**Kick-off: powered wind tunnel model of the canard eVTOL jet**

The aircraft's aerodynamics team needs a powered 1:2.5 wind tunnel model of its canard eVTOL jet, and the stand that holds and turns it in an open test hall. They will measure it from hover to cruise. We build one; the tunnel's test crew runs it.

The aircraft's lines are fixed. Its span is 13.9 m. Thirty ducted fans ride in tilting flaps along the trailing edges, six on each canard and nine on each wing, 350 mm apart at full size. Inner and outer fans must be able to tilt to different angles. The aircraft team supplies the nose cover; we support it.

Targets:
- At least 3 kN of static thrust, with each fan's speed set separately.
- Flap angle 0 to 90°, at 15°/s.
- With the wind on: pitch −15° to 30° and yaw ±25°, both at 0.5°/s or faster.
- Lift of 10 kN on the wings and 5 kN on the canards, and 2 kN of side force anywhere on the fuselage.
- All six force and moment components, the true angle of attack, and surface pressures on wings and canards.
- Model under 800 kg for the hoist; everything under 12 t, turning within a 10 m circle.
- The crew reaches canards, inner wing fans and tail from fixed floors. These carry 3 kN where people board and 1.5 kN elsewhere, and are guarded to EN ISO 14122-3.
- After a stop, the fan supply falls below 60 V within 5 s.

The hall gives two feeders, each with 600 V DC at 300 A, 48 V, data and water at 3 bar, and a 400 V, 16 A outlet for the stand.

Our test-rig shop does machining and steelwork. Its lathe swings 300 mm, and its boring mill cannot take a whole stand frame.

## Design

**What the brief fixes**

At 1:2.5 the span is 5.56 m and the fans sit 140 mm apart. The governing load is lift far ahead of whatever holds the model. The canard hinge is 2.11 m ahead of the wing hinge, so 5 kN there matters more than 10 kN on the wings.

**Holding and measuring the model**

1. *A sting from the tail.* A strut under the belly would be shorter, but in hover it would disturb the flow between the jets. The sting is 42CrMo4, 220 mm outside and 100 mm inside. At its rear flange it carries 5 × 2.91 + 10 × 0.80 = 22.6 kN m. With a section modulus of 1.0 million mm³ that is 23 MPa, so stiffness sets its size. Its 290 mm flange fits the lathe.

2. *The balance inside the model.* A balance under the stand would have to find 3 kN of thrust beneath some 9 t of steelwork. A one-piece core between sting and backbone weighs only the model. Two cross-shaped webs, 18 mm thick and 170 mm across, read five components. At the rear web the moment is 5 × 2.08 − 10 × 0.03 = 10.1 kN m; over 87,600 mm³ that is 115 MPa. Six 3 mm leaves between the webs let a gauged 5 mm leaf read thrust and drag. The peak is estimated at 260 MPa, still to be tested, so the core is 17-4PH aged to H900.

3. *A ground taper in front.* A 1:10 taper with two roll pins and one M20 draw screw joins model and balance. Two jacking threads release it.

**Thirty fans that tilt**

4. *Three fans to a flap, ten flaps.* One flap for nine fans could not tilt inner and outer fans apart. One flap for each fan leaves a 140 mm bay, which the 140 mm long geared servo fills before it has a bracket or crank.

5. *Fan size.* The bore is 120 mm, the hub 64 mm and the tip gap 0.5 mm. Moving 1.05 kg/s at 109 m/s gives 115 N. The shaft needs 3.0 N m × 2,618 rad/s = 7.9 kW; the direct-drive motor gives 8.5 kW. Fifteen fans draw 15 × 7.9 kW / 600 V = 198 A before losses, within one feeder.

6. *Flap drive.* Thrust acts 84 mm off the hinge: 3 × 115 N × 0.084 m = 29 N m. The servo's 50 N m, through a 22 mm crank and a 28 mm horn, becomes about 61 N m after friction. The other 32 N m is for weight and air load. The crank's dead centres limit the swing just beyond 0 to 100°, and a brake holds the angle. An encoder reads the hinge itself.

7. *Leads close to the hinge line.* They keep nearly the same length as the flap turns, and plug in at each bay.

**Wings, body and nose**

8. *Wings and canards are 7075 billet.* The solid nose of each spar takes bending. A channel for servos and leads opens below, so only pressure taps pierce its roof. Outer panels join by a screwed half lap.

9. *Two 20 mm backbone plates carry everything.* The shell is only a skin, 8 mm thick, milled from epoxy block; a moulded skin would need moulds for a single set. Longerons and struts carry the canards in front of the bulkhead, leaving the nose open for instruments.

**Turning it in the wind**

10. *Pitch pivot behind the sting.* A curved sector could keep the model centred in the jet, but would need a machined curved track over a metre long. A trunnion and screw jack are compact. The price is that the wing hinge, 0.27 m above the sting's axis, changes height by 1.46 × (sin 35° + sin 20°) − 0.27 × (cos 20° − cos 35°) = 1.30 m.

11. *Jack.* Lift, taken at the hinge lines, gives 10 × 1.46 + 5 × 3.57 = 32.5 kN m. The model's weight takes off at least 5.4 × 1.46 × cos 35° = 6.5, leaving 26 kN m. The jack gives 75 kN × 0.374 m = 28 kN m at its shortest lever, at 35°. At the 30° asked for, it gives 75 × 0.431 = 32 kN m. Full hover thrust on top would need 34 kN m, which only its 37 kN m peak covers.

12. *Yaw.* A side force of 2 kN at the nose, 3 m from the axis, needs 6 kN m. The worm-geared slewing drive is rated 9 kN m.

13. *A separate fork.* The pitch shaft's seats must be bored after welding, and the A-frame is too large for the mill. The fork is therefore bolted and dowelled to the four legs.

**Reaching it**

14. *Pitch does part of the work.* At −20° the canards come down to 1.5 m above the front deck. With the model level, the wing hinge is 1.3 m above the two tail platforms. Folding steps fill the two gaps in the front rail, up to 0.74 m above the deck.

**Power and cables**

15. *Controllers in the body.* Thirty sit on four water-cooled plates, so only fourteen cables and hoses cross from model to sting. They hang in a free arch. Their stiffness still reaches the balance and must be calibrated out.

**Making one set**

- Rotors, stators, flaps and spars: milled 7075. Rotor and spinner are balanced together.
- Inlets, nozzles, tail cones, tips and fairings: sintered nylon, which forms thin curved walls without moulds.
- Shell frames, channel covers and nose shelf: laser-cut aluminium. The bulkhead and chin frame are milled for their ribs.
- Stand: sawn S355 tube and cut plate, welded into units that bolt together with M16 screws. Slewing and sting seats are machined after welding. The welded base, 4.5 m wide, is too large for the mill and needs a portable one.
- Cable housing: grey iron, cast on one foam pattern, with machined seats.
- Bought: motors, servos, controllers, jack, slewing drive, bearings and instruments.

**Putting it together**

1. Set the slewing drive on the base; bolt on hub frame, girders, decks, gallery, A-frame, stairs and benches.
2. Bolt on the fork. Lower in head and jack, pin them, then add housing, sting and gauged balance.
3. On the bench, build backbone, nose, electrics, wings and flaps.
4. Hang the model by four eye bolts, slide it onto the balance and draw the taper tight.
5. Connect the cables, then fit the shells.

For service, a flap unplugs at its bay. With the belly off, a key reaches the draw screw from below.

**Check against the brief**

- Scale and span: met, 5.56 m.
- Thrust: 30 × 115 N = 3.45 kN calculated; to be tested. Separate fan speeds: met.
- Flaps: range met, 0 to 100°; 20°/s under air load to be tested.
- Pitch and yaw: ranges met, −20° to 35° and ±30°; 1°/s to be tested.
- Lift and side force: met by jack and slewing drive for these loads alone; with full hover thrust added, the jack works on its peak rating; its maker must allow that duty, or a larger jack is needed. Wings, canards, balance and nose structure are to be tested. The balance has no mechanical overload stop and relies on the tunnel cutting the wind at 1.2 times rated load. The test crew has yet to confirm that; otherwise stops must be added.
- Six components, angle and pressures: all fitted; accuracy to be tested.
- Model mass: met by estimate, 550 kg. Heavier flaps could take it towards 700 kg, so weigh it before the first lift.
- Total mass: met by estimate, about 9.6 t.
- Turning circle: met, 8.4 m, swept by the gallery's corners.
- Outlet: met, 4.5 kW of stand motors on 1.73 × 400 V × 16 A = 11 kW. The 48 V load and the water flow at 3 bar are still to be worked out.
- Reach: met for canards, inner fans and tail. Outer wing fans need a ladder. A podium with its own guard rails must replace it; its weight joins the side decks' load test.
- Floor loads: to be tested. The posts on the thin platform trays have the smallest margin. They must be rooted in the soles under the trays as well, to hold anyone who falls against the rail.
- EN ISO 14122-3: missed. Rails round the level floors stand 1,101 mm high or more, but the folded steps fill their gaps only to 0.74 m, there are no toe plates, and the side decks' outer edges, the platforms' inner edges and the benches have no guard rails. The stairs (46°) and folding steps (65°) count as step ladders but have one handrail and none: each needs two. The steps of 230 mm from front deck to side deck and 280 mm from bench to platform are also higher than the stairs' 196 mm. Full-height gates must close both gaps, toe plates edge every floor and guard rails line the open edges, lift-out ones where jets pass. An added step must halve each of the two high rises, and the way from bench to platform, only 245 mm wide, must be widened to leave room to pass between the new rails.
- Stop: the link capacitor alone reaches 60 V in 0.88 s × ln 10 = 2.0 s. The controllers add capacitance, and coasting or windmilling fans feed the link through them. The time must be worked out and tested; the controllers may have to brake the fans.
- Nose cover: lugs support it; its fastening must be agreed with the aircraft team.

Still open: nose down, the platform loops stand in the inner fans' jets. They are welded on and must be made to lift out.

**Not yet safe to climb**

The model that follows has none of the changes asked for above. All but the podium hold up the stand's release; the podium holds up only work on the outer fans.

design.py (build123d, millimetres) builds the pieces and their assembly, and ends with product, the parts list, where each made piece names the folder of its shop programs. Part 1 of 6:

FILE: design.py
"""Powered 1:2.5 wind tunnel model of a canard eVTOL jet, on its sting and stand.

Thirty ducted fans ride in ten tilting flaps. The stand turns the model in yaw and pitch.
Model frame: x along the span, y aft from the nose, z up from the axis of sting and balance.
Wings and flaps are drawn about their hinge line, fan parts about the fan's axis, the stand on the floor.
"""

import math
from collections import defaultdict, namedtuple
from functools import cache

from build123d import *


X, Y, Z = Vector(1, 0, 0), Vector(0, 1, 0), Vector(0, 0, 1)
SIDES, HANDS = (1, -1), {1: "Right", -1: "Left"}
CUT = Mode.SUBTRACT
THREAD_PITCH = {3: 0.5, 4: 0.7, 5: 0.8, 6: 1, 8: 1.25, 10: 1.5, 12: 1.75, 16: 2, 20: 2.5, 22: 1.5}
CLEARANCE = {3: 3.4, 4: 4.5, 5: 5.5, 6: 6.6, 8: 9, 10: 11, 12: 13.5, 16: 17.5, 20: 22}
CAP_HEAD = {3: 5.5, 4: 7, 5: 8.5, 6: 10, 8: 13, 10: 16, 12: 18, 16: 24, 20: 30}
HEX_KEY = {3: 2.5, 4: 3, 5: 4, 6: 5, 8: 6, 10: 8, 12: 10, 16: 14, 20: 17}
PILOT = 3.3  # for 4.2 mm screws that form their thread in plastics
LIMITER_HEAD = 1.5  # of the brass sleeves through which screws clamp plastics

# Axes
PITCH, PITCH_RANGE, YAW_RANGE, FLAP_RANGE = 30, (-20, 35), 30, 100
PIVOT_Y, PIVOT_Z, PIVOT_STATION, YAW_Y = 140, 3400, 4060, -900
CANARD_Y, CANARD_Z, WING_Y, WING_Z = 490, 60, 2600, 270
FAN_PITCH = 140
BAY = 3 * FAN_PITCH
CANARD_BAYS = [610 + BAY * k for k in range(2)]
WING_BAYS = [862 + BAY * k for k in range(3)]
FANS = (-FAN_PITCH, 0, FAN_PITCH)
FAN_Z = 84

# Fan unit: 115 N (1.05 kg/s at 109 m/s) for 7.9 kW, 3.0 N m at 25,000 rpm; stations run aft from the flap's hinge
DUCT_R, HUB_R, TUBE_R, NACELLE_R, TIP_GAP = 60, 32, 63, 67, 0.5
INLET_Y, NOZZLE_Y, EXIT_R, CONE_Y, PRINT_GAP = 36, 316, 57, 368, 0.3
TUBE_Y, FLANGE_Y, HUB_Y, VANE_Y = (108, 185), (139, 151), 135, (139, 171)
VANES, VANE_T, VANE_EDGE, VANE_TWIST, VANE_FILLET = 7, 3, 1.2, 11.5, 7
LEAD_VANE_T, LEAD_ANGLE, LEAD_Y, LEAD_SLOT = 12, 225, 226, 8
ROTOR_Y, ROTOR_T, BLADES, BLADE_TWIST, BLADE_CAMBER, BLADE_EDGE = 111, 20, 12, 19, 0.48, 0.55
MOTOR_D, MOTOR_Y, MOTOR_PILOT, SHAFT_D, SHAFT_Y, KEYWAY = 56, (139, 249), 20, 10, 115, (3, 6.4)
MOTOR_SCREWS = [(20 * s, HUB_Y, 0) for s in SIDES]
SPINNER_L, SPINNER_SEAT, REGISTER_R, REGISTER_L, TRIM_PCD, TOE_L, VENT_D = 36, 80.5, 30, 3, 46, 48, 12
SPINNER_SPIGOT = [(REGISTER_R - 0.4, ROTOR_Y + 2.5), (REGISTER_R - 0.015, ROTOR_Y + 2), (REGISTER_R - 0.015, ROTOR_Y), (HUB_R, ROTOR_Y)]
SPINNER_HOLLOW = [(28.5, ROTOR_Y + 2.5), (28.5, 101), (25.5, 92.5), (18.5, 85)]
HUB_VENTS = [(10 * a, HUB_Y, 17 * b) for a in SIDES for b in SIDES]
FOOT_W = 76
INLET_SCREWS, STATOR_SCREWS, NOZZLE_SCREWS = ([(x * s, y) for s in SIDES] for x, y in ((30, 55), (30, 145), (22, 208)))

# Flap
FLAP_HALF, NOSE_R, FLAP_DECK, FLAP_LAND_Y, FLAP_TE = 209, 38, 8, 186, 256
INLET_SEAT, STATOR_SEAT = -23, -2
FLUTES, FLUTE_Y, FLUTE_R, FLUTE_DEPTH = [70 * k for k in range(-2, 3)], (62, 172), 10, 2.5
STRIP_Y, STRIP_T, TAB_Y, TAB_W = 228, 3, 190, 60
END_PLATE_T, END_SCREWS = 15, [(52, -10), (140, 0)]
NOTCHES = [(-165, -133, 34, 20), (-98, -42, 48, 20), (145, 165, 34, 20), (184, 198, 36, 10)]  # x from, x to, aft end, roof
TRENCH_Y, TRENCH_Z = (68, 124), -5

# Flap drive: crank, pushrod and horn pin. The crank's dead centres end the flap's swing 2 degrees beyond its range
SERVO_Y, SERVO_D, SERVO_L, SERVO_PILOT, SERVO_PCD, SERVO_SHAFT = -86, 62, 140, 40, 52, 16
CRANK_R, CRANK_X, CRANK_T, HORN_R, HORN_ANGLE = 22, 170, 16, 28, -46
ROD_X, ROD_T, ROD_L, PIN_D, BUSH_D = 187, 8, 86, 12, 14
BRACKET_X, BRACKET_T, BEARING_D, BEARING_W, WASHER_T = 151, 12, 28, 8, 1.5
BEARING_SEAT, SHOULDER_D, SHOULDER_T = BEARING_D - 0.02, 24, 2  # N7
BRACKET_SCREWS = [(-124.5, 6), (-47.5, -19)]
BRACKET_DOWELS_Y = [SERVO_Y + 31 * s for s in SIDES]
HORN = (HORN_R * math.cos(math.radians(HORN_ANGLE)), HORN_R * math.sin(math.radians(HORN_ANGLE)))
SERVO_SCREWS = [(SERVO_PCD / 8**0.5 * a, SERVO_PCD / 8**0.5 * b) for a in SIDES for b in SIDES]
ENCODER_BOARD, ENCODER_SCREWS, BOARD_T = (-40, 10, -15, 15), [(-20, 10), (-20, -10)], 1.6
ENCODER_T = 0.8  # thin, because the sensor reads its magnet through it
PIN_HEAD, PIN_SUNK = {12: 16, 16: 21}, 0.1  # a pressed pin stops on its countersunk head
HINGE_PIN = [(0, 0), (5.5, 0), (5.99, 0.5), (5.99, 11.6), (7.5, 11.6), (8.02, 12.6), (8.02, 54.92), (10.1, 57), (10.1, 57.3), (0, 57.3)]
PULL_PIN = [(0, 0), (5.5, 0), (5.985, 0.5), (5.985, 28), (6.02, 29.5), (6.02, 38.12), (7.6, 39.7), (7.6, 40), (0, 40)]
MAGNET_D, MAGNET_T = 6, 5
CRANK_PIN = [(0, 0), (4.6, 0), (5.015, 1), (5.015, 15), (5.985, 15), (5.985, 24.3), (8.5, 24.3), (8.5, 26.3), (0, 26.3)]

# Wings and canards
LOWER_Z, UPPER_Z, LE_Z, CREST_Y, SPAR_Y = -38, 42, -14, -60, -41
ROOT_X, CANARD_END, WING_END = 2, 1262, 1936
TIP_LE, ROOT_LE = -172, -272
CANARD_SEAMS, WING_SEAMS, SEAM_R, SEAM_DEPTH = range(670, CANARD_END, 290), range(670, WING_END, 295), 3, 0.5
CHANNEL_Y, CHANNEL_Z, CANARD_CHANNEL_X, WING_CHANNEL_X = (-141, -54), 18, 135, 205
COVER_Y, COVER_T, ROOT_COVER_AFT, CANARD_COVER_X, WING_COVER_X = -152, 3, 10, 234, 380
COVER_SCREW_Y = (-146, -47.5)
COVER_SCREWS = [(115 * s, y) for s in SIDES for y in COVER_SCREW_Y]
WIPER_AFT, WIPER_T, WIPER_SCREWS = -4, 4, [(115 * s, -50) for s in SIDES]
WING_BOLTS, WING_DOWELS, WING_BOLT_SEAT = [(28 + 44 * k, y) for k in range(4) for y in (-75, -175)], [(30, -125), (172, -125)], 12
CANARD_BOLTS, CANARD_DOWELS, CANARD_BOLT_SEAT = [(25 + 40 * k, y) for k in range(3) for y in (-72, -122)], [(25, -95), (105, -95)], 18
TONGUE_L, TONGUE_Y, TONGUE_Z = 70, (-140, -56), -8
TONGUE_SCREWS = [(WING_END + x, y) for x in (18, 52) for y in (-118, -78)]
PANEL_ROWS = [(WING_END, TIP_LE, 235, 80), (2130, -161, 234, 68), (2330, -144, 232, 55), (2520, -85, 230, 42)]  # x, leading edge, trailing edge, thickness
PANEL_END = PANEL_ROWS[-1][0]
TIP_TONGUE_L, TIP_TONGUE_Y, TIP_TONGUE_Z = 50, (-10, 110), -28
TIP_SCREWS = [(PANEL_END + x, y) for x in (12, 38) for y in (12, 88)]
TAP_COVER = (36, 210, 1.5)
TAP_BRANCH_L = 120
TAP_COVERS = {1: (2110, 2460), -1: (1980, 2320)}
TAP_BRANCHES = {1: 2031.5, -1: 2058.5}
TAP_Y, TAP_BRANCH_Y = 60, -27
TAP_D, TAPS_Y, CANARD_TAPS_X, WING_TAPS_X = 2, (-112, -92, -72), 330, 590
PANEL_TAPS_Y, TAP_WELL_D, TAP_SKIN, GROOVE_DEPTH, LINK_W = {1: (-8, 52, 112), -1: (10, 70, 130)}, 6, 8, 10, 14  # in the upper skin, and in the cover
TUBE_WAY, TUBE_WAY_D, TUBE_LANE_Y = [(1984, TAP_BRANCH_Y, -31), (WING_END, -62, 10), (1903, -62, 10)], 8, -137  # from the panel's groove into the spar's channel
TIP_ROWS = [(PANEL_END, -38, 0, -85, 230, 42), (2560, -38, 2, -55, 232, 38), (2615, -47, 16, 15, 250, 32), (2665, -72, 34, 112, 288, 25)]  # x, z, cant, edges, thickness
BLADE_ROWS = [TIP_ROWS[-1], (2708, -116, 46, 250, 370, 18), (2750, -172, 52, 392, 468, 12)]
POD_AT, POD_R, POD_L = (2755, 432, -170), 25, 116
FIN_ROWS = [(-174, 1272, -12, 6, 12), (-140, 1276, -2, 24, 46), (-70, 1286, 0, 34, 66), (30, 1316, -10, 21, 82), (130, 1350, -30, 11, 74), (204, 1382, -58, 4, 36)]  # y, x, z, half width, half height
FIN_SCREWS, FIN_SEAT = [(-125, -8), (-70, 0)], 16
DIAMOND_PLAY = 0.04  # off the free half of a diamond pin
FAIRING_TE, FAIRING_WALL, FAIRING_DOWEL_Z, ROOT_GAP = 296, 4, 27, 20
WING_FAIRING = [(632, SPAR_Y), (632, FAIRING_TE), (303, FAIRING_TE), (338, 160), (364, 40), (WING_COVER_X, SPAR_Y)]
FAIRING_PORTS, FAIRING_PORT_D = [(410, 55), (410, 195)], 50
CANARD_FAIRING = [(380, SPAR_Y), (380, FAIRING_TE), (323, FAIRING_TE), (CANARD_COVER_X, 20), (CANARD_COVER_X, SPAR_Y)]

# Fuselage shell, about a parting plane that rises toward the tail
SHELL_Y, SHELL_Z, SHELL_RISE, SHELL_L, SHELL_SEAM, TAIL_L, SHELL_WALL, SHELL_DRAFT = 1180, 135, 4, 2100, 1168, 200, 8, 3
HULL_START, HULL_STEP, HULL_STATIONS = -600, 300, range(-60, SHELL_L + 61, 111)
HULL = [  # half width, depth, height, fullness below, fullness above
    (345, 310, 200, 3.6, 2.4), (378, 345, 255, 3.6, 2.4), (396, 370, 290, 3.6, 2.4), (400, 405, 305, 3.5, 2.4),
    (400, 435, 300, 3.3, 2.4), (400, 455, 280, 3.0, 2.4), (392, 460, 250, 2.7, 2.4), (357, 440, 210, 2.3, 2.4),
    (274, 395, 160, 2.0, 2.3), (146, 215, 105, 2.0, 2.1), (10, 10, 40, 2.0, 2.0), (-126, -195, -25, 2.0, 2.0)]
OPENING_Y, OPENING_Z, OPENING_ANGLE, SHELL_GAP = 2870, -150, 39, 0.5
WING_NOTCH = (SHELL_SEAM, 1394, 88)  # from, to, height
FRAME_T, BULKHEAD_T, BULKHEAD_Y, FRAME_Y = 20, 40, 1195, (1690, 2305, 2640)
SHELL_PAD_D, SHELL_PAD_T, SHELL_SEAT_D, SHELL_PAD_FLOOR, SHELL_THREAD_L = 12, 6, 12.2, SHELL_WALL + 6.2, 13
BELLY_SCREWS, COVER_TURNS = (12, 38, 142, 168), (35, 145)  # degrees round the section

# Backbone, balance and sting
KEEL_X, KEEL_T, KEEL_Y, KEEL_Z = 130, 20, (BULKHEAD_Y + BULKHEAD_T, 2710), (-130, 182)
KEEL_SCREWS_Z, LIFTING_EYES_Y, EYE_SHANK = (-100, -40, 40), (1480, 2600), 25
KEEL_WINDOWS = [(1385, 1585, -100, -5), (1625, 1797, -95, -15), (1837, 1975, -85, -5), (2365, 2620, -95, 60)]  # y from, y to, z from, z to
CLEAT, CLEAT_T, CLEAT_L, CLEAT_HOLE, CLEAT_Z, CLEAT_PITCH = 40, 5, 80, 24, 25, 50
CENTRE_HALF, CENTRE_Y, CENTRE_T, CENTRE_SCREWS_Y = 190, (-262, -41), 50, (-235, -145, -105)
TRAY_Y, TRAY_T, TRAY_SCREWS_Y = (1245, 2295), 6, (1265, 1750, 2275)
SADDLE_Y, SADDLE_HALF, SADDLE_SCREWS = (2010, 2075), 125, [(y, z) for y in (2026, 2059) for z in (-105, 0, 105)]
ADAPTER_Y, ADAPTER_D, ADAPTER_SCREWS = 1960, 180, [(a * u, b * v) for a in SIDES for b in SIDES for u, v in ((41, 99), (99, 41))]
ADAPTER = [(63, 0), (89, 0), (89.92, 1), (89.92, 115), (119, 115), (120, 116), (120, 140), (70, 140)]
BALANCE_Y, BALANCE_R, BALANCE_WEBS, BALANCE_WEB_T, BALANCE_WEB_L, BALANCE_LEAD, BALANCE_FLANGE = 1965, 85, (215, 605), 18, 60, 648, (660, 690)
BALANCE = [(0, 0), (62.3, 0), (63.3, 1), (70.25, 140), (89.93, 140), (89.93, 170), (BALANCE_R, 185), (BALANCE_R, BALANCE_FLANGE[0]), (110, BALANCE_FLANGE[0]),
           (110, BALANCE_FLANGE[1]), (59.95, BALANCE_FLANGE[1]), (59.95, 697), (59, 698), (0, 698)]
BALANCE_SCREWS_PCD, BALANCE_DOWEL, BALANCE_BORE = 194, (0, -78), (18, 60)
DRAG_Y, DRAG_HALF, DRAG_W = sum(BALANCE_WEBS) / 2, 150, 100  # the axial force section
LEAVES, LEAF_T, LEAF_L, LEAF_START, LEAF_GAP, DRAG_LEAF_T = 3, 3, 52, 80, 13, 5
GAUGE, GLUE_LINE, BENDING_GAUGE_R, ROLL_GAUGE_R, DRAG_GAUGE = (10, 8, 0.6), 0.02, 70, 45, (40, 15)
SLEEVE_D, SLEEVE_WALL, SLEEVE_L, SLEEVE_Y, SLEEVE_SCREW_Y = 190, 5, 500, 142, 14
DRAW_PLATE_T, DRAW_SCREWS, JACKING_X = 25, [(54 * a, 54 * b) for a in SIDES for b in SIDES], 40
ROLL_PIN_Y, ROLL_SLOT_L, ROLL_SLOT_FLOOR = 1985, 34, 48
STING_Y, STING_PCD, STING_DOWEL, STING_SPIGOT_D = BALANCE_Y + BALANCE_FLANGE[1], 252, (0, -95), 140
STING = [(61, 0), (109, 0), (110, 1), (110, 745), (144, 745), (145, 746), (145, 785), (69.97, 785), (69.97, 792), (69, 793), (50, 793), (50, 10), (60, 10), (60, 1)]

# Open nose structure
BLOCK_HALF, BLOCK_Y, BLOCK_T = 230, (305, 570), 25
BLOCK_Z = CANARD_Z + LOWER_Z - BLOCK_T
LONGERON, LONGERON_FROM, LONGERON_TO, LONGERON_ROOT_Z, LONGERON_WEB = (50, 40), (190, 440), (330, BULKHEAD_Y), (-75, 155), 12
LONGERON_FLARE_Y, LONGERON_SCREWS_Z = 865, (-55, 10, 75, 135)
LONGERON_POCKETS = [[(905, -31), (1055, -45), (1055, 76), (905, 2)], [(1069, -46), (1158, -54), (1158, 34)], [(1069, -26), (1158, 54), (1158, 128), (1069, 84)]]
LONGERON_BOLTS_Y, CROSS_BAR_SCREWS_Y, SHELF_SCREWS_Y, CHIN_Y, CHIN_T = (460, 500), (545, 610), (655, 785), 825, 30
CROSS_BAR_Y, CROSS_BAR_ENDS, CROSS_BAR_T = (548, 602), (515, 635), 20
CHIN = [(40, -100, 12), (40, -43), (326, -43), (326, -72, 12), (290, -84, 20), (250, -178, 30), (160, -190, 30), (90, -124, 40)]
CHIN_POCKETS, CHIN_POCKET_DEPTH = [[(54, -57), (150, -57), (100, -114), (54, -108)], [(168, -57), (244, -57), (166, -172), (112, -122)], [(240, -84), (274, -84), (240, -164), (184, -171)]], 18
BULKHEAD_BOSS, BOSS_T = [(34, 204, 12), (52, 84, 30), (124, 50, 12), (124, -72, 12), (9, -72, 11), (9, -168, 4)], 20
BULKHEAD_WINDOWS = [[(236, -4, 14), (304, -150, 16), (126, -150, 14)], [(30, -162, 20), (100, -162, 20), (100, -92, 20), (30, -92, 20)]]
BULKHEAD_POCKETS = [[(170, -44), (222, 22), (296, 22), (296, 70), (170, 168)], [(296, 90), (296, 190), (168, 190)], [(102, 212), (194, 206), (194, 312), (102, 312)],
                    [(8, 332), (88, 332), (88, 388), (8, 394)], [(156, 328), (266, 316), (156, 384)], [(92, -178), (130, -166), (262, -166), (196, -202), (92, -212)]]
POCKET_DEPTH, POCKET_R, BULKHEAD_HOLE, BULKHEAD_HOLE_D = 28, 11, (222, 66), 54
ARCH_T, ARCH_SCREW_X, REAR_ARCH_Y = 15, 120, BLOCK_Y[1] + FRAME_T
REAR_ARCH_SCREWS = [(x * s, BLOCK_Z + BLOCK_T / 2) for s in SIDES for x in (78, 162)]
NOSE_BRACKET_T, NOSE_SCREWS, NOSE_SHELF_Y, NOSE_SHELF_T = 50, [(60 * s, 36) for s in SIDES], (604, 812), 4
STRUT, STRUT_X, STRUT_Z = 40, 120, (50, 350)
CAPACITOR_AT, SCANNER_AT, INCLINOMETER_Y, CONTACTOR_AT, RESISTOR_AT = (135, 730), (132, 528), 140, (112, 130), (64, -12)
ACCELEROMETER_AT, ACCELEROMETER, ACCELEROMETER_EARS = (92, 392), (72, 54), [(0, 43 * s) for s in SIDES]
LATCH_Z, LATCH_T, PLUG_STATION = -245.5, 8, 95
DATUM_BUTTON = [(0, -10), (9.4, -10), (9.95, -9.4), (9.95, 0.4), (25, 0.4), (25, 3), (12, 9), (0, 9)]

# Electrics
COLD_Z, COLD_T, LID_T, ESC_PITCH = (-122, 112), 16, 2, 60
FRONT_COLD, REAR_COLD = (1485, 6), (2027, 9)  # middle, number of fan controllers
ESC_Z, MOTOR_PLUG_Z, FUSE_Z, PORT_Z, POWER_PORT_X, LOOM_PORT = 35, 70, -95, 150, 88, (253, 250)
POLE_GAP, BUS_GAP, ELBOW_L, ELBOW_SEAT = 16, 10, 24, 9
LEADS_X, BAY_PLUG, BAY_PLUG_Y, BAY_PLUG_Z, WING_SCANNER_AT = (-88, -70, -52), (13, 15, 12), -72, 6, (470, -82)
GRIP_Y, GRIP_Z, TRENCH_RUN = (49, 57), 8, (86, 4)  # the leads cross the hinge line just above it, so that they keep their length as the flap turns
MODEL_EARTH, STAND_EARTH_Z, LUG_T, LUG_L = (97, 20, SADDLE_HALF), 3800, 2, 34
EAR_T, EAR_L, PLUG_L = 4, 12, 2
DRIVES_Y = (1400, 1560, 1860, 2020, 2180)
DRIVE_X, DRIVE_PLUG_PITCH = 105, 15
UNITS = {  # width, length over the ears, height
    "Fan controller": (56, 130, 36), "Fuse hub": (44, 160, 36), "Servo drive": (50, 100, 32), "Real-time controller": (130, 280, 85),
    "Data unit": (120, 220, 70), "Pressure scanner": (44, 76, 28), "Inclinometer": (50, 90, 30), "Bay connector": (16, 84, 32),
    "Discharge resistor": (96, 110, 18), "Terminal box": (110, 174, 290)}
CONTROLLER_Y, DATA_Y, STOP_BOARD_Y = 1900, 1540, 1320
STOP_BOARD, STOP_SCREWS, SPACER_L = (130, 90), [(60 * a, 40 * b) for a in SIDES for b in SIDES], 8
COIL_PLUG_X, STATUS_PLUG_X = 30, 42
BEND = 3.7  # radius in diameters
COLUMNS_Y, ROWS_Z = (-136, -129, -122), (-31, -23.5, -16, -9.5, -4.5)  # in the channel: a column for each bay, a row for each lead
LOOM_X, CANARD_DROP, CANARD_WAIST = (272, 262, 252, 242, 234), 76, 221
LEAD_D, SCANNER_LEAD = (7, 7, 7, 5, 3), (64, 4)
UMBILICALS = {  # x, diameter, height in the comb's slot
    "signal": (8, 10, -5.3), "servo": (8, 10, 5.3), "minus": (30, 22, 0), "plus": (58, 22, 0), "flow": (81, 10, 0), "return": (97, 10, 0), "earth": (113, 14, 0)}
UMBILICAL_Z, TAIL_COMB_Z, SLACK_ARCH = 196, 160, [(2740, 160), (2920, 360), (3100, 135)]
COMB_T, LOOM_COMB_Y, LOOM_COMB_SCREW_X, STING_COMB_SCREWS = 12, 656, 74, [(26 * s, 160) for s in SIDES]
LOOM_PORT_D, LUG_RISE = 84, 8.5

# Head and pitch drive
SOCKET_Y, SOCKET_FLANGE_D, SOCKET_FLANGE_T, COLLAR_Y, COLLAR_D, COLLAR_T, COLLAR_PCD = 3440, 350, 40, 3790, 430, 40, 385
SPIGOT_H, SPIGOT_PLAY, COLLAR_SPIGOT_D, COLLAR_DOWEL, SHIM_T = 5, 0.1, 200, (0, -COLLAR_PCD / 2), 5
ARM_X, ARM_T, LEVER, HUB_D, HUB_HALF, TRUNNION_D, JACK_PIN_D = 110, 40, 500, 150, 210, 80, 50
CHEEK_X, CHEEK_T, JACK_AT = 225, 40, (575, 2890)
PIVOT_HUB = [(46, -HUB_HALF), (HUB_D / 2, -HUB_HALF), (HUB_D / 2, HUB_HALF), (46, HUB_HALF), (45, HUB_HALF - 3), (45, 3 - HUB_HALF)]
PIVOT_BUSH = [(41, -80), (44, -80), (45.03, -76), (45.03, 0), (65, 0), (65, 9.7), (40.04, 9.7), (40.04, -78)]  # pressed in, it runs 0.11 mm clear of the shaft
GREASE_GROOVE = (6, 41.5)
PIVOT_PINS = {"Trunnion shaft": (TRUNNION_D, 2 * (CHEEK_X + CHEEK_T)), "Ram pin": (JACK_PIN_D, 2 * (ARM_X + ARM_T)), "Jack pin": (JACK_PIN_D, 130)}
HEAD_Z, HEAD_OUT, HEAD_CHAMFER, HEAD_WALL, HEAD_FRONT_Y, HEAD_REAR_Y = (3180, 3495), 495, (80, 95), 10, (-340, 30), (400, 1020)
CRADLE, CRADLE_L, CRADLE_T, CRADLE_LAND, CRADLE_EYE, CRADLE_EYE_D = [(COLLAR_D / 2, 0), (COLLAR_D / 2, -205), (135, -325)], 190, 10, 10, (0, -265), 25
LEG_FLANGE_D, LEG_FLANGE_T, LEG_SCREWS, LEG_DOWEL = 250, 25, [(88 * a, 48 * b) for a in SIDES for b in SIDES], (88, 0)  # the head comes off to be bored
TIE_PLATE_T, CAP_T, KEEPER_T = 20, 10, 15
FOLD_R = 2  # inside radius of folded plate, in thicknesses
HOOD = [(312, HEAD_Z[1] - 50), (345, 3800, 1500), (432, 4130, 260), (330, 4440, 220)]
HOOD_Y, HOOD_T, HOOD_R, HOOD_ARCH, HOOD_EARTH_Y = (450, 970), 8, 180, (185, 3700), 440
HOOD_MID = sum(HOOD_Y) / 2
HOOD_PORT, HOOD_PORT_D, HOOD_PORT_Y, HOOD_SEAT_Y, PANEL_D, PANEL_T, PANEL_FACE_Y = (246, 4080), (245, 222, 150), 340, (430, 434, 444), 210, 12, 400
LOBE_X, LOBE_R, LOBE_TOP = 340, 115, 3920
HOOD_FOOT_X, HOOD_FOOT_T, HOOD_PAD_D, HOOD_SCREWS = (230, 390), 15, 30, [(350 * a, HOOD_MID + 270 * b) for a in SIDES for b in SIDES]

# Stand: welded units that are bolted together in the hall. A joint is a tapped pad and a flange, with M16 screws
PAD_T, FLANGE_T, FLOOR_T, END_CAP_T = 20, 12, 5, 6
JOINT_T = PAD_T + FLANGE_T
JOINT_PLATES = {"Small": ((200, 170), [(72 * s, 0) for s in SIDES]), "Large": ((300, 190), [(122 * a, 70 * b) for a in SIDES for b in SIDES])}
SKID_X, SKID_Y, SKID_H, OUTRIGGER_END = 1450, (-2140, 900), 350, 2265
SLEW_Z, SLEW_PCD, SLEW_BORES, SLEW_PLATE, SLEW_HOLE = (390, 510), (640, 880), (560, 720.2), 1140, 480
HUB_Z, HUB_JOISTS_Y, HUB_JOIST_END, HUB_BEAM_X = (540, 680), (YAW_Y - 555, YAW_Y + 555), 880, 500
GIRDER_X, GIRDER_W, GIRDER_H, GIRDER_Y, FRONT_GIRDER_END, RIBS_X, TERMINAL_BOX_X = 730, 200, 250, (-2400, 2400), 1470, (1015, 1275), 905
GIRDER_Z = HUB_Z[1] + JOINT_T
GIRDER_TOP = GIRDER_Z + GIRDER_H
FLOOR_JOISTS_Y, FLOOR_END_Y, FLOOR_HOLE = range(-1500, 700, 710), 690, (450, -1700)
CROSS_GIRDER_Y, CROSS_GIRDER_H, CROSS_GIRDER_END = 800, 300, 3060
CROSS_GIRDER_Z = GIRDER_TOP + JOINT_T

# Front deck, with its rails and the steps that fold down from its two gaps
RIM_Z = (540, 700)
DECK_Z = RIM_Z[1] + FLOOR_T
DECK_FRONT, DECK_CORNER, DECK_REAR, RIM_SEAM_X, HITCH_X = (773, -4700), (2750, -3255), -2410, 580, -660
SPINE_X, SPINE_W, HANGER_Z, HANGER_TOP, JOISTS_Y = 570, 100, 830, 905, (-3950, -3170, DECK_REAR - 40)
RAIL_D, RAIL_WALL, RAIL_BEND, MID_RAIL_D, MID_RAIL_WALL, MID_RAIL_BEND, COPE_D, COPE_L = 42.4, 3.2, 85, 26.9, 2.6, 55, 42.6, 110
RAIL_H, MID_RAIL_H = 1080, 550  # floor to tube axis, for the 1100 mm top of EN ISO 14122-3: one height for all guard rails
RAIL_Z, MID_RAIL_Z, RAIL_OVERHANG, RAIL_SLEEVE_X, RAIL_SLEEVE_L = DECK_Z + RAIL_H, DECK_Z + MID_RAIL_H, 50, 715, 40
POST_FOOT_D, POST_FOOT_T = 65, 6
FRONT_POST_X, POST_PITCH, POST_GAP, FIRST_POST = 512, 885, 585, 45
POSTS = [FIRST_POST + k * (POST_PITCH + POST_GAP) + n * POST_PITCH for k in range(2) for n in range(2)]
STEP_W, STEP_DEPTH, STEP_RISE, STEP_TREADS, STEP_SWING, STEP_FLOOR_GAP = 460, 160, 190, 3, 155, 5
STEP_HINGE, STEP_EAR_R, STEP_HEEL_Z, STEP_LUG_T, STEP_PLAY, STEP_PIN_D = (45, 645), 35, (550, 580), 15, 1, 12

# Side decks
SIDE_DECK_Z, SIDE_JOISTS_Y, SIDE_DECK_X, STUB_POST_X = (790, 930), range(-2090, 700, 900), 3030, 2600
FASCIA = [(FRONT_GIRDER_END + 15, GIRDER_Y[0]), (2357, -3100), (2800, -3100)]
SIDE_GIRDER_X, SIDE_GIRDER_Y, SIDE_RIBS_Y, SIDE_JOINT_Z = 2950, -2600, range(-2350, 400, 450), 1140
BUMPER_Y, BUMPER_Z, BUMPER_W, BUMPER_END = -2500, 1128, 125, 3260

# A-frame and its two working platforms
LEG, FOOT_Y, FOOT_Z, FOOT_POST, FOOT_TUBE_Z, FOOT_TUBE_D = 120, -2000, 1400, 160, 1272, 168
TUBE_FLANGE_D, TUBE_FLANGE_T, TUBE_COLLAR_X, BRACE_X = 230, 25, 400, 136
LEG_TOP_X, LEG_TOP_Y, LEG_TOP_Z, REAR_FOOT_X = 395, -175, HEAD_Z[0] - 2 * LEG_FLANGE_T, 1000
PLATFORM_X, PLATFORM_Y, PLATFORM_Z, TRAY_WALL, SOLE_T = (680, 1235), (-910, 250), (2265, 2345), 4, 6
BRACKETS_Y, BRACKET_L = (-880, 120), 530
GUARD_X, GUARD_Y, GUARD_LOOP_X, GUARD_LOOP_RISE, GUARD_OVERHANG = 1210, (-880, -150, 150), 690, 50, 25
GUARD_RAIL_Z = (PLATFORM_Z[1] + RAIL_H, PLATFORM_Z[1] + MID_RAIL_H)
GUARD_LOOP_Z = [z + GUARD_LOOP_RISE for z in GUARD_RAIL_Z]
GUARD_TOP = GUARD_LOOP_Z[0] + GUARD_OVERHANG

# Gallery, stairs and benches
GALLERY_X, GALLERY_Y, GALLERY_Z, GALLERY_TIES_X = 2690, (1000, 2345), 1915, (GIRDER_X, 1700)
GALLERY_RAIL_Z, GALLERY_MID_Z, GALLERY_PITCH, GALLERY_POSTS = GALLERY_Z + RAIL_H, GALLERY_Z + MID_RAIL_H, 565, 9
INNER_RAIL_END, INNER_PITCH, INNER_POSTS = 1085, 595, 4
STAIR_X, TREAD_W, TREAD_DEPTH, STRINGER_T, STAIR_TREADS, STAIR_RUN, STAIR_FOOT_Y = 1870, 700, 200, 8, 4, 190, (70, 300)
HANDRAIL_Y, HANDRAIL_TOP, HANDRAIL_RETURN_Z, STAIR_POST_PITCH, STAIR_POST_L, STAIR_MID_DROP = (-100, 900), 2790, 1400, 375, 1050, 450
BENCH_X, BENCH_Y, BENCH_Z, BENCH_LEGS_X, BENCH_LEG, BENCH_HOOP = (990, 1790), (260, 990), (1990, 2065), (1245, 1660), 50, (-1515, 950, 490, 140)
CABINET_AT, CABINET = (2290, 2145), (520, 250, 1120)
SOCKET_PANEL, SOCKET_PANEL_T, OUTLETS_X, OUTLETS_Z, STOP_BUTTON_Z = (390, 600, 1040), 40, (-120, 0, 120), (840, 960), 690
SOCKET_SCREWS = [((SOCKET_PANEL[0] / 2 - 15) * s, z) for s in SIDES for z in (SOCKET_PANEL[1] + 15, SOCKET_PANEL[2] - 15)]
FEEDER_D, CLAMP_H, CLAMPS = 48, 72, (0.35, 0.8)
CABLE_HOLE_D, GALLERY_HOLE, POWER_PLUG, MAINS_PLUG, FLOOR_PLUG_Y = 100, (1870, CABINET_AT[1]), (800, 120), (1050, 70), 200  # plugs: x, diameter

# Where the frames lie
MODEL = Pos(0, PIVOT_Y, PIVOT_Z) * Rot(-PITCH, 0, 0) * Pos(0, -PIVOT_STATION, 0)
SHELL = Pos(0, SHELL_Y, SHELL_Z) * Rot(SHELL_RISE, 0, 0)
SADDLE_COMB = Pos(0, SADDLE_Y[0] - SOCKET_Y, PORT_Z - UMBILICAL_Z)
TAIL_COMB = Pos(0, WING_Y + CENTRE_Y[1] + COMB_T - SOCKET_Y, TAIL_COMB_Z + UMBILICAL_Z) * Rot(0, 180, 0)
OPENING = Plane(SHELL.inverse() * Pos(0, OPENING_Y, OPENING_Z) * Rot(OPENING_ANGLE, 0, 0))


# ---------------------------------------------------------------- features, for use inside BuildPart


def at_x(x):
    """Sketch plane (y, z), extruded toward +x."""
    return Plane.YZ.offset(x)


def at_y(y):
    """Sketch plane (x, z), extruded toward -y."""
    return Plane.XZ.offset(-y)


def at_z(z):
    return Plane.XY.offset(z)


def outline(corners):
    """A face through corners (u, v) or (u, v, radius)."""
    face = Face(Wire.make_polygon([c[:2] for c in corners]))
    for u, v, radius in (c for c in corners if len(c) == 3):
        face = face.fillet_2d(radius, [face.vertices().sort_by_distance((u, v, 0))[0]])
    return face


def rectangle(u0, u1, v0, v1, radius=0):
    return [(u, v, radius) if radius else (u, v) for u, v in ((u0, v0), (u1, v0), (u1, v1), (u0, v1))]


def centred(width, length, radius=0):
    return rectangle(-width / 2, width / 2, -length / 2, length / 2, radius)


def both_sides(half):
    """The corners of one half, then their mirror images."""
    return [*half, *((-c[0], *c[1:]) for c in reversed(half))]


def circle_of(count, diameter, start=0):
    return [(diameter / 2 * math.cos(a), diameter / 2 * math.sin(a)) for a in (math.radians(start + 360 * k / count) for k in range(count))]


def slab(plane, corners, thickness, mode=Mode.ADD):
    face = corners if isinstance(corners, Face) else outline(corners)
    extrude(plane * face, amount=thickness, dir=plane.z_dir, mode=mode)


def block(x0, x1, y0, y1, z0, z1, radius=0, mode=Mode.ADD):
    slab(at_z(z0), rectangle(x0, x1, y0, y1, radius), z1 - z0, mode)


def bosses(points, along, diameter, length, mode=Mode.ADD):
    with Locations([Plane(p, z_dir=along) for p in points]):
        Cylinder(diameter / 2, length, align=(Align.CENTER, Align.CENTER, Align.MIN), mode=mode)


def holes(points, along, diameter, depth):
    bosses(points, along, diameter, depth, CUT)


def tapped(points, along, size, depth):
    """Blind threads, with the tap drill's run-out under them."""
    holes(points, along, size, depth)
    holes(points, along, size - THREAD_PITCH[size], depth + 2 * THREAD_PITCH[size])


def countersunk(points, along, size, depth):
    """Clearance holes with the seat of an ISO 10642 head."""
    holes(points, along, CLEARANCE[size], depth)
    with Locations([Plane(Vector(p) - along, z_dir=along) for p in points]):
        Cone(1.12 * size + 1, size / 2, 0.62 * size + 1, align=(Align.CENTER, Align.CENTER, Align.MIN), mode=CUT)


def pin_seat(point, along, diameter, depth):
    """A reamed hole with the countersink that stops a pressed pin."""
    holes([point], along, diameter, depth)
    mouth, throat = PIN_HEAD[diameter] / 2 + 1, diameter / 2 - 1
    with Locations(Plane(Vector(point) - along, z_dir=along)):
        Cone(mouth, throat, mouth - throat, align=(Align.CENTER, Align.CENTER, Align.MIN), mode=CUT)


def turned(profile, axis=Axis.Y, mode=Mode.ADD):
    """Revolves corners (radius, station) about Y or Z."""
    revolve((Plane.XY if axis == Axis.Y else Plane.XZ) * outline(profile), axis, mode=mode)


def fairing(stations):
    """Tangent arcs through stations (radius, y); the first leaves along the axis."""
    way = (0, 1)
    for a, b in zip(stations, stations[1:]):
        way = TangentArc(a, b, tangent=way) % 1


def spot(frame, point):
    return (frame * Pos(point)).position


def heading(frame, way):
    return spot(frame, way) - frame.position


# ---------------------------------------------------------------- fan unit

FOOT_Z_LOCAL = FLAP_DECK - FAN_Z
LEAD_WAY = Vector(math.cos(math.radians(LEAD_ANGLE)), 0, math.sin(math.radians(LEAD_ANGLE)))
PYLON = Plane((0, 0, 0), Y, LEAD_WAY)


def foot(y0, y1):
    """The flat on which a duct section stands on the flap."""
    block(-FOOT_W / 2, FOOT_W / 2, y0, y1, FOOT_Z_LOCAL, -45)
    holes([(0, y0, 0)], Y, 2 * TUBE_R + 2, y1 - y0)


def lead_slot(mouth):
    """Open toward the mouth, so that the piece slides on past the motor's lead."""
    half = LEAD_SLOT / 2
    slab(PYLON, rectangle(mouth - 1, LEAD_Y, -half, half), NACELLE_R + 1, CUT)
    holes([(0, LEAD_Y, 0)], LEAD_WAY, LEAD_SLOT, NACELLE_R + 1)


def make_inlet():
    with BuildPart() as inlet:
        foot(46, FLANGE_Y[0] - PRINT_GAP)
        with BuildSketch():
            with BuildLine():
                Bezier((DUCT_R, 62), (DUCT_R, 48), (62, INLET_Y), (65, INLET_Y))
                Bezier((65, INLET_Y), (67.5, INLET_Y), (69, 48), (69, 62))
                Bezier((69, 62), (69, 90), (NACELLE_R, 110), (NACELLE_R, FLANGE_Y[0] - PRINT_GAP))
                Polyline((NACELLE_R, FLANGE_Y[0] - PRINT_GAP), (TUBE_R + 1, FLANGE_Y[0] - PRINT_GAP), (TUBE_R + PRINT_GAP, FLANGE_Y[0] - 2),
                         (TUBE_R + PRINT_GAP, TUBE_Y[0] - PRINT_GAP), (DUCT_R, TUBE_Y[0] - PRINT_GAP), (DUCT_R, 62))
            make_face()
        revolve(axis=Axis.Y)
        holes([(x, y, FOOT_Z_LOCAL) for x, y in INLET_SCREWS], Z, PILOT, 16)
    return inlet.part


def make_nozzle():
    with BuildPart() as nozzle:
        foot(FLANGE_Y[1] + PRINT_GAP, 220)
        with BuildSketch():
            with BuildLine():
                Polyline((DUCT_R, 250), (DUCT_R, TUBE_Y[1] + PRINT_GAP), (TUBE_R + PRINT_GAP, TUBE_Y[1] + PRINT_GAP), (TUBE_R + PRINT_GAP, FLANGE_Y[1] + 2),
                         (TUBE_R + 1, FLANGE_Y[1] + PRINT_GAP), (NACELLE_R, FLANGE_Y[1] + PRINT_GAP), (NACELLE_R, 236))
                fairing([(NACELLE_R, 236), (66.5, 256), (64.9, 276), (62.2, 296), (EXIT_R + 1.5, NOZZLE_Y)])
                Line((EXIT_R + 1.5, NOZZLE_Y), (EXIT_R, NOZZLE_Y))
                fairing([(DUCT_R, 250), (59.7, 271), (58.7, 293.5), (EXIT_R, NOZZLE_Y)])
            make_face()
        revolve(axis=Axis.Y)
        holes([(x, y, FOOT_Z_LOCAL) for x, y in NOZZLE_SCREWS], Z, PILOT, 13)
        lead_slot(FLANGE_Y[1])
        half = LEAD_VANE_T / 2 + PRINT_GAP
        slab(PYLON, rectangle(TUBE_Y[1], TUBE_Y[1] + TOE_L + PRINT_GAP, -half, half), TUBE_R - 0.1, CUT)  # for the tail cone's toe
    return nozzle.part


def vane_section(share, lead):
    """Angle of a vane and the offsets of its two flanks, from its leading edge (0) to where it runs straight (1). The lead vane swells into the pylon."""
    half = (VANE_T - (VANE_T - VANE_EDGE) * (1 - share) ** 3) / 2
    swell = (LEAD_VANE_T - VANE_T) / 2 * lead
    return VANE_TWIST * (1 - share) ** 2, {1: half - swell * math.cos(math.pi * share), -1: -half - swell}


def vane_fillets(offset, side):
    """Centres of the fillets between a vane's flank and the hub and the tube."""
    across = offset + side * VANE_FILLET
    return [Vector(math.sqrt(r**2 - across**2), across) for r in (HUB_R + VANE_FILLET - 0.1, DUCT_R - VANE_FILLET + 0.05)]


def vane_face(y, angle, flanks):
    edges, feet, heads = [], [], []
    for side, offset in flanks.items():
        inner, outer = vane_fillets(offset, side)
        root, tip = inner - inner.normalized() * VANE_FILLET, outer + outer.normalized() * VANE_FILLET
        feet.append(root)
        heads.append(outer.normalized() * (TUBE_R - 0.5))
        edges += [Edge.make_tangent_arc((inner.X, offset), -X, root), Edge.make_line((inner.X, offset), (outer.X, offset)),
                  Edge.make_tangent_arc((outer.X, offset), X, tip), Edge.make_line(tip, heads[-1])]
    return Rot(0, angle, 0) * (at_y(y) * Face(Wire([*edges, Edge.make_line(*feet), Edge.make_line(*heads)])))


def guide_vane(lead):
    sections = [vane_face(VANE_Y[0] + (VANE_Y[1] - VANE_Y[0]) * k / 8, *vane_section(k / 8, lead)) for k in range(9)]
    with BuildPart() as vane:
        loft(sections)
        loft([sections[-1], vane_face(TUBE_Y[1], 0, {s: s * (LEAD_VANE_T if lead else VANE_EDGE) / 2 for s in SIDES})], ruled=True)
    return vane.part


def make_stator():
    """Duct tube, flange, motor hub and seven cambered vanes in one piece. The vanes meet the rotor's swirl at 30 degrees and turn it straight.
    Their fillets are the cutter's."""
    vanes = [guide_vane(True)] + [guide_vane(False)] * (VANES - 1)
    with BuildPart() as stator:
        bosses([(0, TUBE_Y[0], 0)], Y, 2 * TUBE_R, TUBE_Y[1] - TUBE_Y[0])
        with BuildSketch(at_y(FLANGE_Y[1])) as flange:
            Circle(NACELLE_R)
            Rectangle(FOOT_W, -FOOT_Z_LOCAL, align=(Align.CENTER, Align.MAX))
            fillet(flange.vertices().group_by(Axis.Y)[1], 8)
        extrude(amount=FLANGE_Y[1] - FLANGE_Y[0])
        holes([(0, TUBE_Y[0], 0)], Y, 2 * DUCT_R, TUBE_Y[1] - TUBE_Y[0])
        bosses([(0, HUB_Y, 0)], Y, 2 * HUB_R, TUBE_Y[1] - HUB_Y)
        add([Rot(0, 360 * k / VANES - LEAD_ANGLE, 0) * vane for k, vane in enumerate(vanes)])
        holes([(0, MOTOR_Y[0], 0)], Y, MOTOR_D + 0.1, 50)
        holes([(0, HUB_Y, 0)], Y, MOTOR_PILOT, 4)
        holes(MOTOR_SCREWS, Y, CLEARANCE[4], 4)
        holes(HUB_VENTS, Y, VENT_D, 4)
        tapped([(x, y, FOOT_Z_LOCAL) for x, y in STATOR_SCREWS], Z, 5, 12)
    return stator.part


def blade_section(share):
    """Angle and half thickness of a blade, from its leading edge (0) to its trailing edge (1)."""
    bulge = share * (1 - share)
    return BLADE_TWIST * (share + BLADE_CAMBER * bulge), 0.5 + (0.6 + 5 * bulge) * (1 - share)


def make_rotor():
    """Each fan is balanced to G2.5 in its own bearings, with its spinner on and match-marked. Set screws at either end of the six threads
    trim it in two planes; they differ from fan to fan and are left out."""
    sections = []
    for k in range(7):
        angle, half = blade_section(k / 6)
        flank = [(HUB_R - 1, half + 2.1), (HUB_R + 1.1, half), (DUCT_R + 2, half)]
        sections.append(Rot(0, angle, 0) * (at_y(ROTOR_Y + ROTOR_T * k / 6) * outline([*flank, *((r, -v) for r, v in reversed(flank))])))
    with BuildPart() as blade:
        loft(sections)
        slab(at_y(ROTOR_Y + 5), [(HUB_R - 2, BLADE_EDGE + 3.2), (HUB_R + 1.2, BLADE_EDGE), (NACELLE_R, BLADE_EDGE), (NACELLE_R, 5), (HUB_R - 2, 5)], 6, CUT)  # blunts the leading edge
    with BuildPart() as rotor:
        bosses([(0, ROTOR_Y, 0)], Y, 2 * HUB_R, ROTOR_T)
        add([Rot(0, 360 * k / BLADES, 0) * blade.part for k in range(BLADES)])
        bosses([(0, ROTOR_Y - 1, 0)], Y, 2 * (DUCT_R - TIP_GAP), ROTOR_T + 2, Mode.INTERSECT)
        holes([(0, ROTOR_Y, 0)], Y, SHAFT_D, ROTOR_T)
        block(-KEYWAY[0] / 2, KEYWAY[0] / 2, ROTOR_Y, ROTOR_Y + ROTOR_T, 0, KEYWAY[1], mode=CUT)  # keyway to DIN 6885
        holes([(0, ROTOR_Y, 0)], Y, 2 * REGISTER_R, REGISTER_L)
        holes([(x, ROTOR_Y, z) for x, z in circle_of(6, TRIM_PCD)], Y, 4, ROTOR_T)
    return rotor.part


def make_spinner():
    """A hollow dome, centred in the rotor's register. Its screw goes into the shaft and clamps the rotor."""
    nose = ROTOR_Y - SPINNER_L
    with BuildPart() as spinner:
        with BuildSketch():
            with BuildLine():
                Polyline((0, nose), (0, SPINNER_HOLLOW[-1][1]), *SPINNER_HOLLOW[::-1], *SPINNER_SPIGOT, (HUB_R, nose + HUB_R))
                RadiusArc((HUB_R, nose + HUB_R), (0, nose), HUB_R)
            make_face()
        revolve(axis=Axis.Y)
        holes([(0, nose, 0)], Y, CLEARANCE[5], SPINNER_L)
        holes([(0, SPINNER_SEAT, 0)], -Y, 10, SPINNER_L)
    return spinner.part


def make_tail_cone():
    """Covers the motor, which draws its cooling air through the open tip. The slotted pylon leads the cable out; the nozzle traps its toe."""
    with BuildPart() as cone:
        with BuildSketch():
            with BuildLine():
                Polyline((14, CONE_Y), (0, CONE_Y), (0, TUBE_Y[1]), (HUB_R, TUBE_Y[1]), (HUB_R, 260))
                fairing([(HUB_R, 260), (30.9, 287), (27.6, 314), (22, 341), (14, CONE_Y)])
            make_face()
        revolve(axis=Axis.Y)
        half = LEAD_VANE_T / 2
        slab(PYLON, rectangle(TUBE_Y[1], TUBE_Y[1] + TOE_L, -half, half), TUBE_R - 0.4)
        slab(PYLON, [(TUBE_Y[1], -half), (236, -half, 20), (258, -0.6), (258, 0.6), (236, half, 20), (TUBE_Y[1], half)], DUCT_R - 1)
        revolve(outline([(0, TUBE_Y[1]), (MOTOR_D / 2 + PRINT_GAP, TUBE_Y[1]), (MOTOR_D / 2 + PRINT_GAP, 262), (26, 305), (19.5, 340), (12, CONE_Y), (0, CONE_Y)]), Axis.Y, mode=CUT)
        lead_slot(TUBE_Y[1])
    return cone.part

def make_fan_motor():
    with BuildPart() as motor:
        pilot = MOTOR_PILOT / 2 - 0.01
        turned([(7.1, HUB_Y + 1), (pilot, HUB_Y + 1), (pilot, MOTOR_Y[0]), (MOTOR_D / 2, MOTOR_Y[0]), (MOTOR_D / 2, MOTOR_Y[1]), (0, MOTOR_Y[1]), (0, 230), (7.1, 230)])
        holes([(x, MOTOR_Y[0], z) for x, _, z in MOTOR_SCREWS], Y, 4, 8)
    return motor.part


def make_fan_shaft():
    with BuildPart() as shaft:
        seat, shoulder, key = SHAFT_D / 2 - 0.005, ROTOR_Y + ROTOR_T, KEYWAY[0] / 2 - 0.01
        turned([(0, SHAFT_Y), (seat, SHAFT_Y), (seat, shoulder), (7, shoulder), (7, 229.9), (0, 229.9)])
        block(-key, key, SHAFT_Y + 1, shoulder - 1, 0, KEYWAY[1] - 0.2)
        holes([(0, SHAFT_Y, 0)], Y, 5, 13)
    return shaft.part


# ---------------------------------------------------------------- flap and its drive

UNDER_SLOPE = math.asin(NOSE_R / FLAP_LAND_Y)


def crank_pin_at(flap):
    """Where the crank's pin lies from the servo's axis, with the flap turned down by an angle."""
    horn = Vector(0, *HORN).rotate(Axis.X, -flap) - Y * SERVO_Y
    return (horn.normalized() * CRANK_R).rotate(Axis.X, -math.degrees(math.acos((CRANK_R**2 + horn.length**2 - ROD_L**2) / (2 * CRANK_R * horn.length))))


def under_fans(points, z):
    return [(fan + x, y, z) for fan in FANS for x, y in points]


def flute_centre(x, y):
    """The middle of the ball that leaves a flute in the flap's underside."""
    return Vector(x, y, (y - FLAP_LAND_Y) * math.tan(UNDER_SLOPE) - (FLUTE_R - FLUTE_DEPTH) / math.cos(UNDER_SLOPE))


def make_flap_body():
    with BuildPart() as flap:
        with BuildSketch(at_x(-FLAP_HALF)) as side:
            with BuildLine():
                nose = CenterArc((0, 0), NOSE_R, 63, 207 + math.degrees(UNDER_SLOPE))
                Polyline(nose @ 1, (FLAP_LAND_Y, 0), (FLAP_TE, 0), (FLAP_TE, FLAP_DECK), (INLET_Y - 1, FLAP_DECK), (INLET_Y - 1, 24.8), nose @ 0)
            make_face()
            fillet(side.vertices().sort_by_distance((FLAP_LAND_Y, 0, 0))[0], NOSE_R)
        extrude(amount=2 * FLAP_HALF)
        for x0, x1, aft, roof in NOTCHES:
            block(x0, x1, -60, aft, -50, roof, 6.5, CUT)
        (x0, x1, _, _), (y0, y1), end = NOTCHES[1], TRENCH_Y, FLAP_HALF - 4
        trench = [(end, y1), (-end, y1), (-end, y0), (x0, y0), (x0, INLET_Y - 1), (x1, INLET_Y - 1), (x1, y0), (end, y0)]
        slab(at_z(TRENCH_Z), [(x, y, 10.5) for x, y in trench], FLAP_DECK - TRENCH_Z, CUT)
        for x in FLUTES:
            start, stop = (flute_centre(x, y) for y in FLUTE_Y)
            length = (stop - start).length
            with BuildSketch(Plane(start, stop - start, X)):
                with BuildLine():
                    RadiusArc((-FLUTE_R, 0), (0, -FLUTE_R), -FLUTE_R)
                    Line((0, -FLUTE_R), (length, -FLUTE_R))
                    RadiusArc((length, -FLUTE_R), (length + FLUTE_R, 0), -FLUTE_R)
                    Line((length + FLUTE_R, 0), (-FLUTE_R, 0))
                make_face()
            revolve(axis=Axis(start, stop - start), mode=CUT)
        for screws, seat, size in ((INLET_SCREWS, INLET_SEAT, 4), (STATOR_SCREWS, STATOR_SEAT, 5)):
            holes(under_fans(screws, seat), Z, CLEARANCE[size], FLAP_DECK - seat)
            holes(under_fans(screws, seat), -Z, 10, 20)
        holes(under_fans(NOZZLE_SCREWS, 0), Z, CLEARANCE[4], FLAP_DECK)
        for s in SIDES:
            pin_seat((s * FLAP_HALF, 0, 0), -s * X, 16, 46)
            tapped([(s * FLAP_HALF, y, z) for y, z in END_SCREWS], -s * X, 6, 12)
        pin_seat((FLAP_HALF, *HORN), -X, PIN_D, 46)
    return flap.part


def make_lead_grip():
    """Holds the three fan leads where they leave the flap."""
    with BuildPart() as grip:
        block(*NOTCHES[1][:2], *GRIP_Y, TRENCH_Z, GRIP_Z + LEAD_D[0])
        holes([(x, GRIP_Y[0], GRIP_Z) for x in LEADS_X], Y, LEAD_D[0], GRIP_Y[1] - GRIP_Y[0])
    return grip.part


def make_trailing_strip():
    with BuildPart() as strip:
        tabs = [c for x in FANS for c in ((x - TAB_W / 2, STRIP_Y, 3), (x - TAB_W / 2, TAB_Y, 4), (x + TAB_W / 2, TAB_Y, 4), (x + TAB_W / 2, STRIP_Y, 3))]
        slab(at_z(-STRIP_T), [(FLAP_HALF, STRIP_Y), (FLAP_HALF, FLAP_TE), (-FLAP_HALF, FLAP_TE), (-FLAP_HALF, STRIP_Y), *tabs], STRIP_T)
        holes(under_fans(NOZZLE_SCREWS, 0), -Z, CLEARANCE[4], STRIP_T)
    return strip.part


def make_end_plate():
    with BuildPart() as plate:
        slab(at_x(0), [(-NOSE_R + 1, -NOSE_R - 1, 35), (NOZZLE_Y, -8, 6), (NOZZLE_Y, 60, 20), (130, 112, 120), (-NOSE_R + 1, 21, 36)], END_PLATE_T)
        holes([(0, y, z) for y, z in END_SCREWS], X, CLEARANCE[6], END_PLATE_T)
    return plate.part


def hinge_bracket(driven):
    """Carries a bearing on the hinge line: a 6001, or on the driven side a needle bearing, and the servo too."""
    (front, lug), (_, neck) = BRACKET_SCREWS
    with BuildPart() as bracket:
        with BuildSketch(at_x(0)) as side:
            belly = [(SERVO_Y, lug), (SERVO_Y, neck)] if driven else [(-105, lug, 8), (-58, neck, 4)]
            add(outline([(CHANNEL_Z, CHANNEL_Z, 17.5), (front - 8, CHANNEL_Z), (front - 8, lug, 2), *belly, (CHANNEL_Z, neck, 17.5)]))
            if driven:
                with Locations((SERVO_Y, 0)):
                    Circle(SERVO_D / 2)
                fillet([v for v in side.vertices() if abs(math.hypot(v.X - SERVO_Y, v.Y) - SERVO_D / 2) < 0.01], 3.2)
        extrude(amount=BRACKET_T)
        if driven:
            bosses([(0, 0, 0)], -X, BEARING_D + 6, SHOULDER_T)
        holes([(-SHOULDER_T, 0, 0)], X, SHOULDER_D, SHOULDER_T + BRACKET_T)
        holes([(0, 0, 0)], X, BEARING_SEAT, BRACKET_T if driven else BEARING_W)
        holes([(BRACKET_T / 2, y, z) for y, z in BRACKET_SCREWS], Z, CLEARANCE[5], 40)
        if driven:
            holes([(0, SERVO_Y, 0)], X, SERVO_PILOT, BRACKET_T)
            holes([(0, SERVO_Y + y, z) for y, z in SERVO_SCREWS], X, CLEARANCE[5], BRACKET_T)
            holes([(BRACKET_T / 2, y, CHANNEL_Z) for y in BRACKET_DOWELS_Y], -Z, 5, 6)
        else:
            holes([(0, y, z) for y, z in ENCODER_SCREWS], X, 3, BRACKET_T)
    return bracket.part


def make_drive_bracket():
    return hinge_bracket(True)


def make_idle_bracket():
    return hinge_bracket(False)


def pressed_pin(profile, thread):
    """A ground pin, 0.04 mm tight in its seat, with a thread for a puller. Its journal slips into the bearing, and its head takes the press's force."""
    turned(profile, Axis.Z)
    tapped([(0, 0, profile[-1][1])], -Z, thread, 1.5 * thread)


def make_hinge_pin():
    with BuildPart() as pin:
        pressed_pin(HINGE_PIN, 8)
    return pin.part


def make_sensor_pin():
    """The idle end's hinge pin, with a seat for the encoder's magnet."""
    with BuildPart() as pin:
        pressed_pin(HINGE_PIN, 8)
        holes([(0, 0, 0)], Z, MAGNET_D + 0.1, MAGNET_T)
    return pin.part


def make_pull_pin():
    """The flap's horn pin, and the roll pin in the balance's taper."""
    with BuildPart() as pin:
        pressed_pin(PULL_PIN, 6)
    return pin.part


def make_crank():
    with BuildPart() as crank:
        with BuildSketch():
            Circle(15)
            with Locations((-CRANK_R / 2, 0)):
                SlotCenterToCenter(CRANK_R, 22)
        extrude(amount=CRANK_T)
        fillet(crank.edges().filter_by(Axis.Z).filter_by_position(Axis.X, -12, -8), 8)
        holes([(0, 0, 0)], Z, SERVO_SHAFT, CRANK_T)
        holes([(-CRANK_R, 0, 0)], Z, 10, CRANK_T)
        block(0, 10.3, -2.5, 2.5, 0, CRANK_T, mode=CUT)  # keyway to DIN 6885
        holes([(0, 15, CRANK_T / 2)], -Y, 5, 10)
    return crank.part


def make_crank_pin():
    with BuildPart() as pin:
        turned(CRANK_PIN, Axis.Z)
    return pin.part


def make_pushrod():
    with BuildPart() as rod:
        with BuildSketch() as side:
            with Locations((0, 0), (ROD_L, 0)):
                Circle(NOSE_R - HORN_R)
            Rectangle(ROD_L, 10, align=(Align.MIN, Align.CENTER))
            fillet([v for v in side.vertices() if abs(v.Y) > 1], 6)
        extrude(amount=ROD_T)
        holes([(0, 0, 0), (ROD_L, 0, 0)], Z, BUSH_D, ROD_T)
    return rod.part


def make_servo():
    """A flat motor with brake and encoder, on a three-stage planetary gearhead."""
    with BuildPart() as servo:
        r = SERVO_D / 2
        turned([(0, -SERVO_L), (r - 5, -SERVO_L), (r - 3, -SERVO_L + 2), (r - 3, -83), (r, -80), (r, 0), (SERVO_PILOT / 2 - 0.01, 0),
                (SERVO_PILOT / 2 - 0.01, BRACKET_T), (12.1, BRACKET_T), (12.1, -30), (0, -30)], Axis.Z)
        holes([(u, v, 0) for u, v in SERVO_SCREWS], -Z, 5, 10)
    return servo.part


def make_servo_output():
    with BuildPart() as output:
        seat, r = CRANK_X - BRACKET_X, SERVO_SHAFT / 2 - 0.005
        turned([(0, -29.9), (12, -29.9), (12, seat), (r, seat), (r, seat + CRANK_T - 1), (r - 0.5, seat + CRANK_T - 0.5), (0, seat + CRANK_T - 0.5)], Axis.Z)
        block(0, 10, -2.49, 2.49, seat + 1, seat + CRANK_T - 1)
    return output.part


def make_encoder_board():
    with BuildPart() as board:
        block(*ENCODER_BOARD, 0, ENCODER_T)
        holes([(u, v, 0) for u, v in ENCODER_SCREWS], Z, 3.2, ENCODER_T)
    return board.part


# ---------------------------------------------------------------- wings and canards

BAY_CONNECTOR = Pos(LEADS_X[1], BAY_PLUG_Y, CHANNEL_Z) * Rot(180, 0, 90)


def quarter(start, corner, end):
    """A quarter ellipse that leaves start, and reaches end, along the lines to corner."""
    start, corner, end = Vector(start), Vector(corner), Vector(end)
    return Edge.make_bezier(start, start + (corner - start) * 0.55, end + (corner - end) * 0.55, end)


def upper_nose(nose):
    return quarter((nose, LE_Z), (nose, UPPER_Z), (CREST_Y, UPPER_Z))


def wing_nose(x):
    return ROOT_LE + (TIP_LE - ROOT_LE) * (x - ROOT_X) / (WING_END - ROOT_X)


def nose_seams(side, swept):
    """The paths of the ball that leaves the seams across a leading edge. They are engraved in a spar of one piece."""
    paths = []
    for x in WING_SEAMS if swept else CANARD_SEAMS:
        curve = at_x(side * x) * upper_nose(wing_nose(x) if swept else TIP_LE)
        paths.append(Edge.make_spline([curve @ (k / 20) + (curve % (k / 20)).cross(-X) * (SEAM_R + SEAM_DEPTH * (-1 if k % 20 else 1)) for k in range(21)]))
    return paths


def cut_seams(paths):
    for path in paths:
        sweep(Face(Wire.make_circle(SEAM_R, Plane(path @ 0, X, path % 0))), path, mode=CUT)
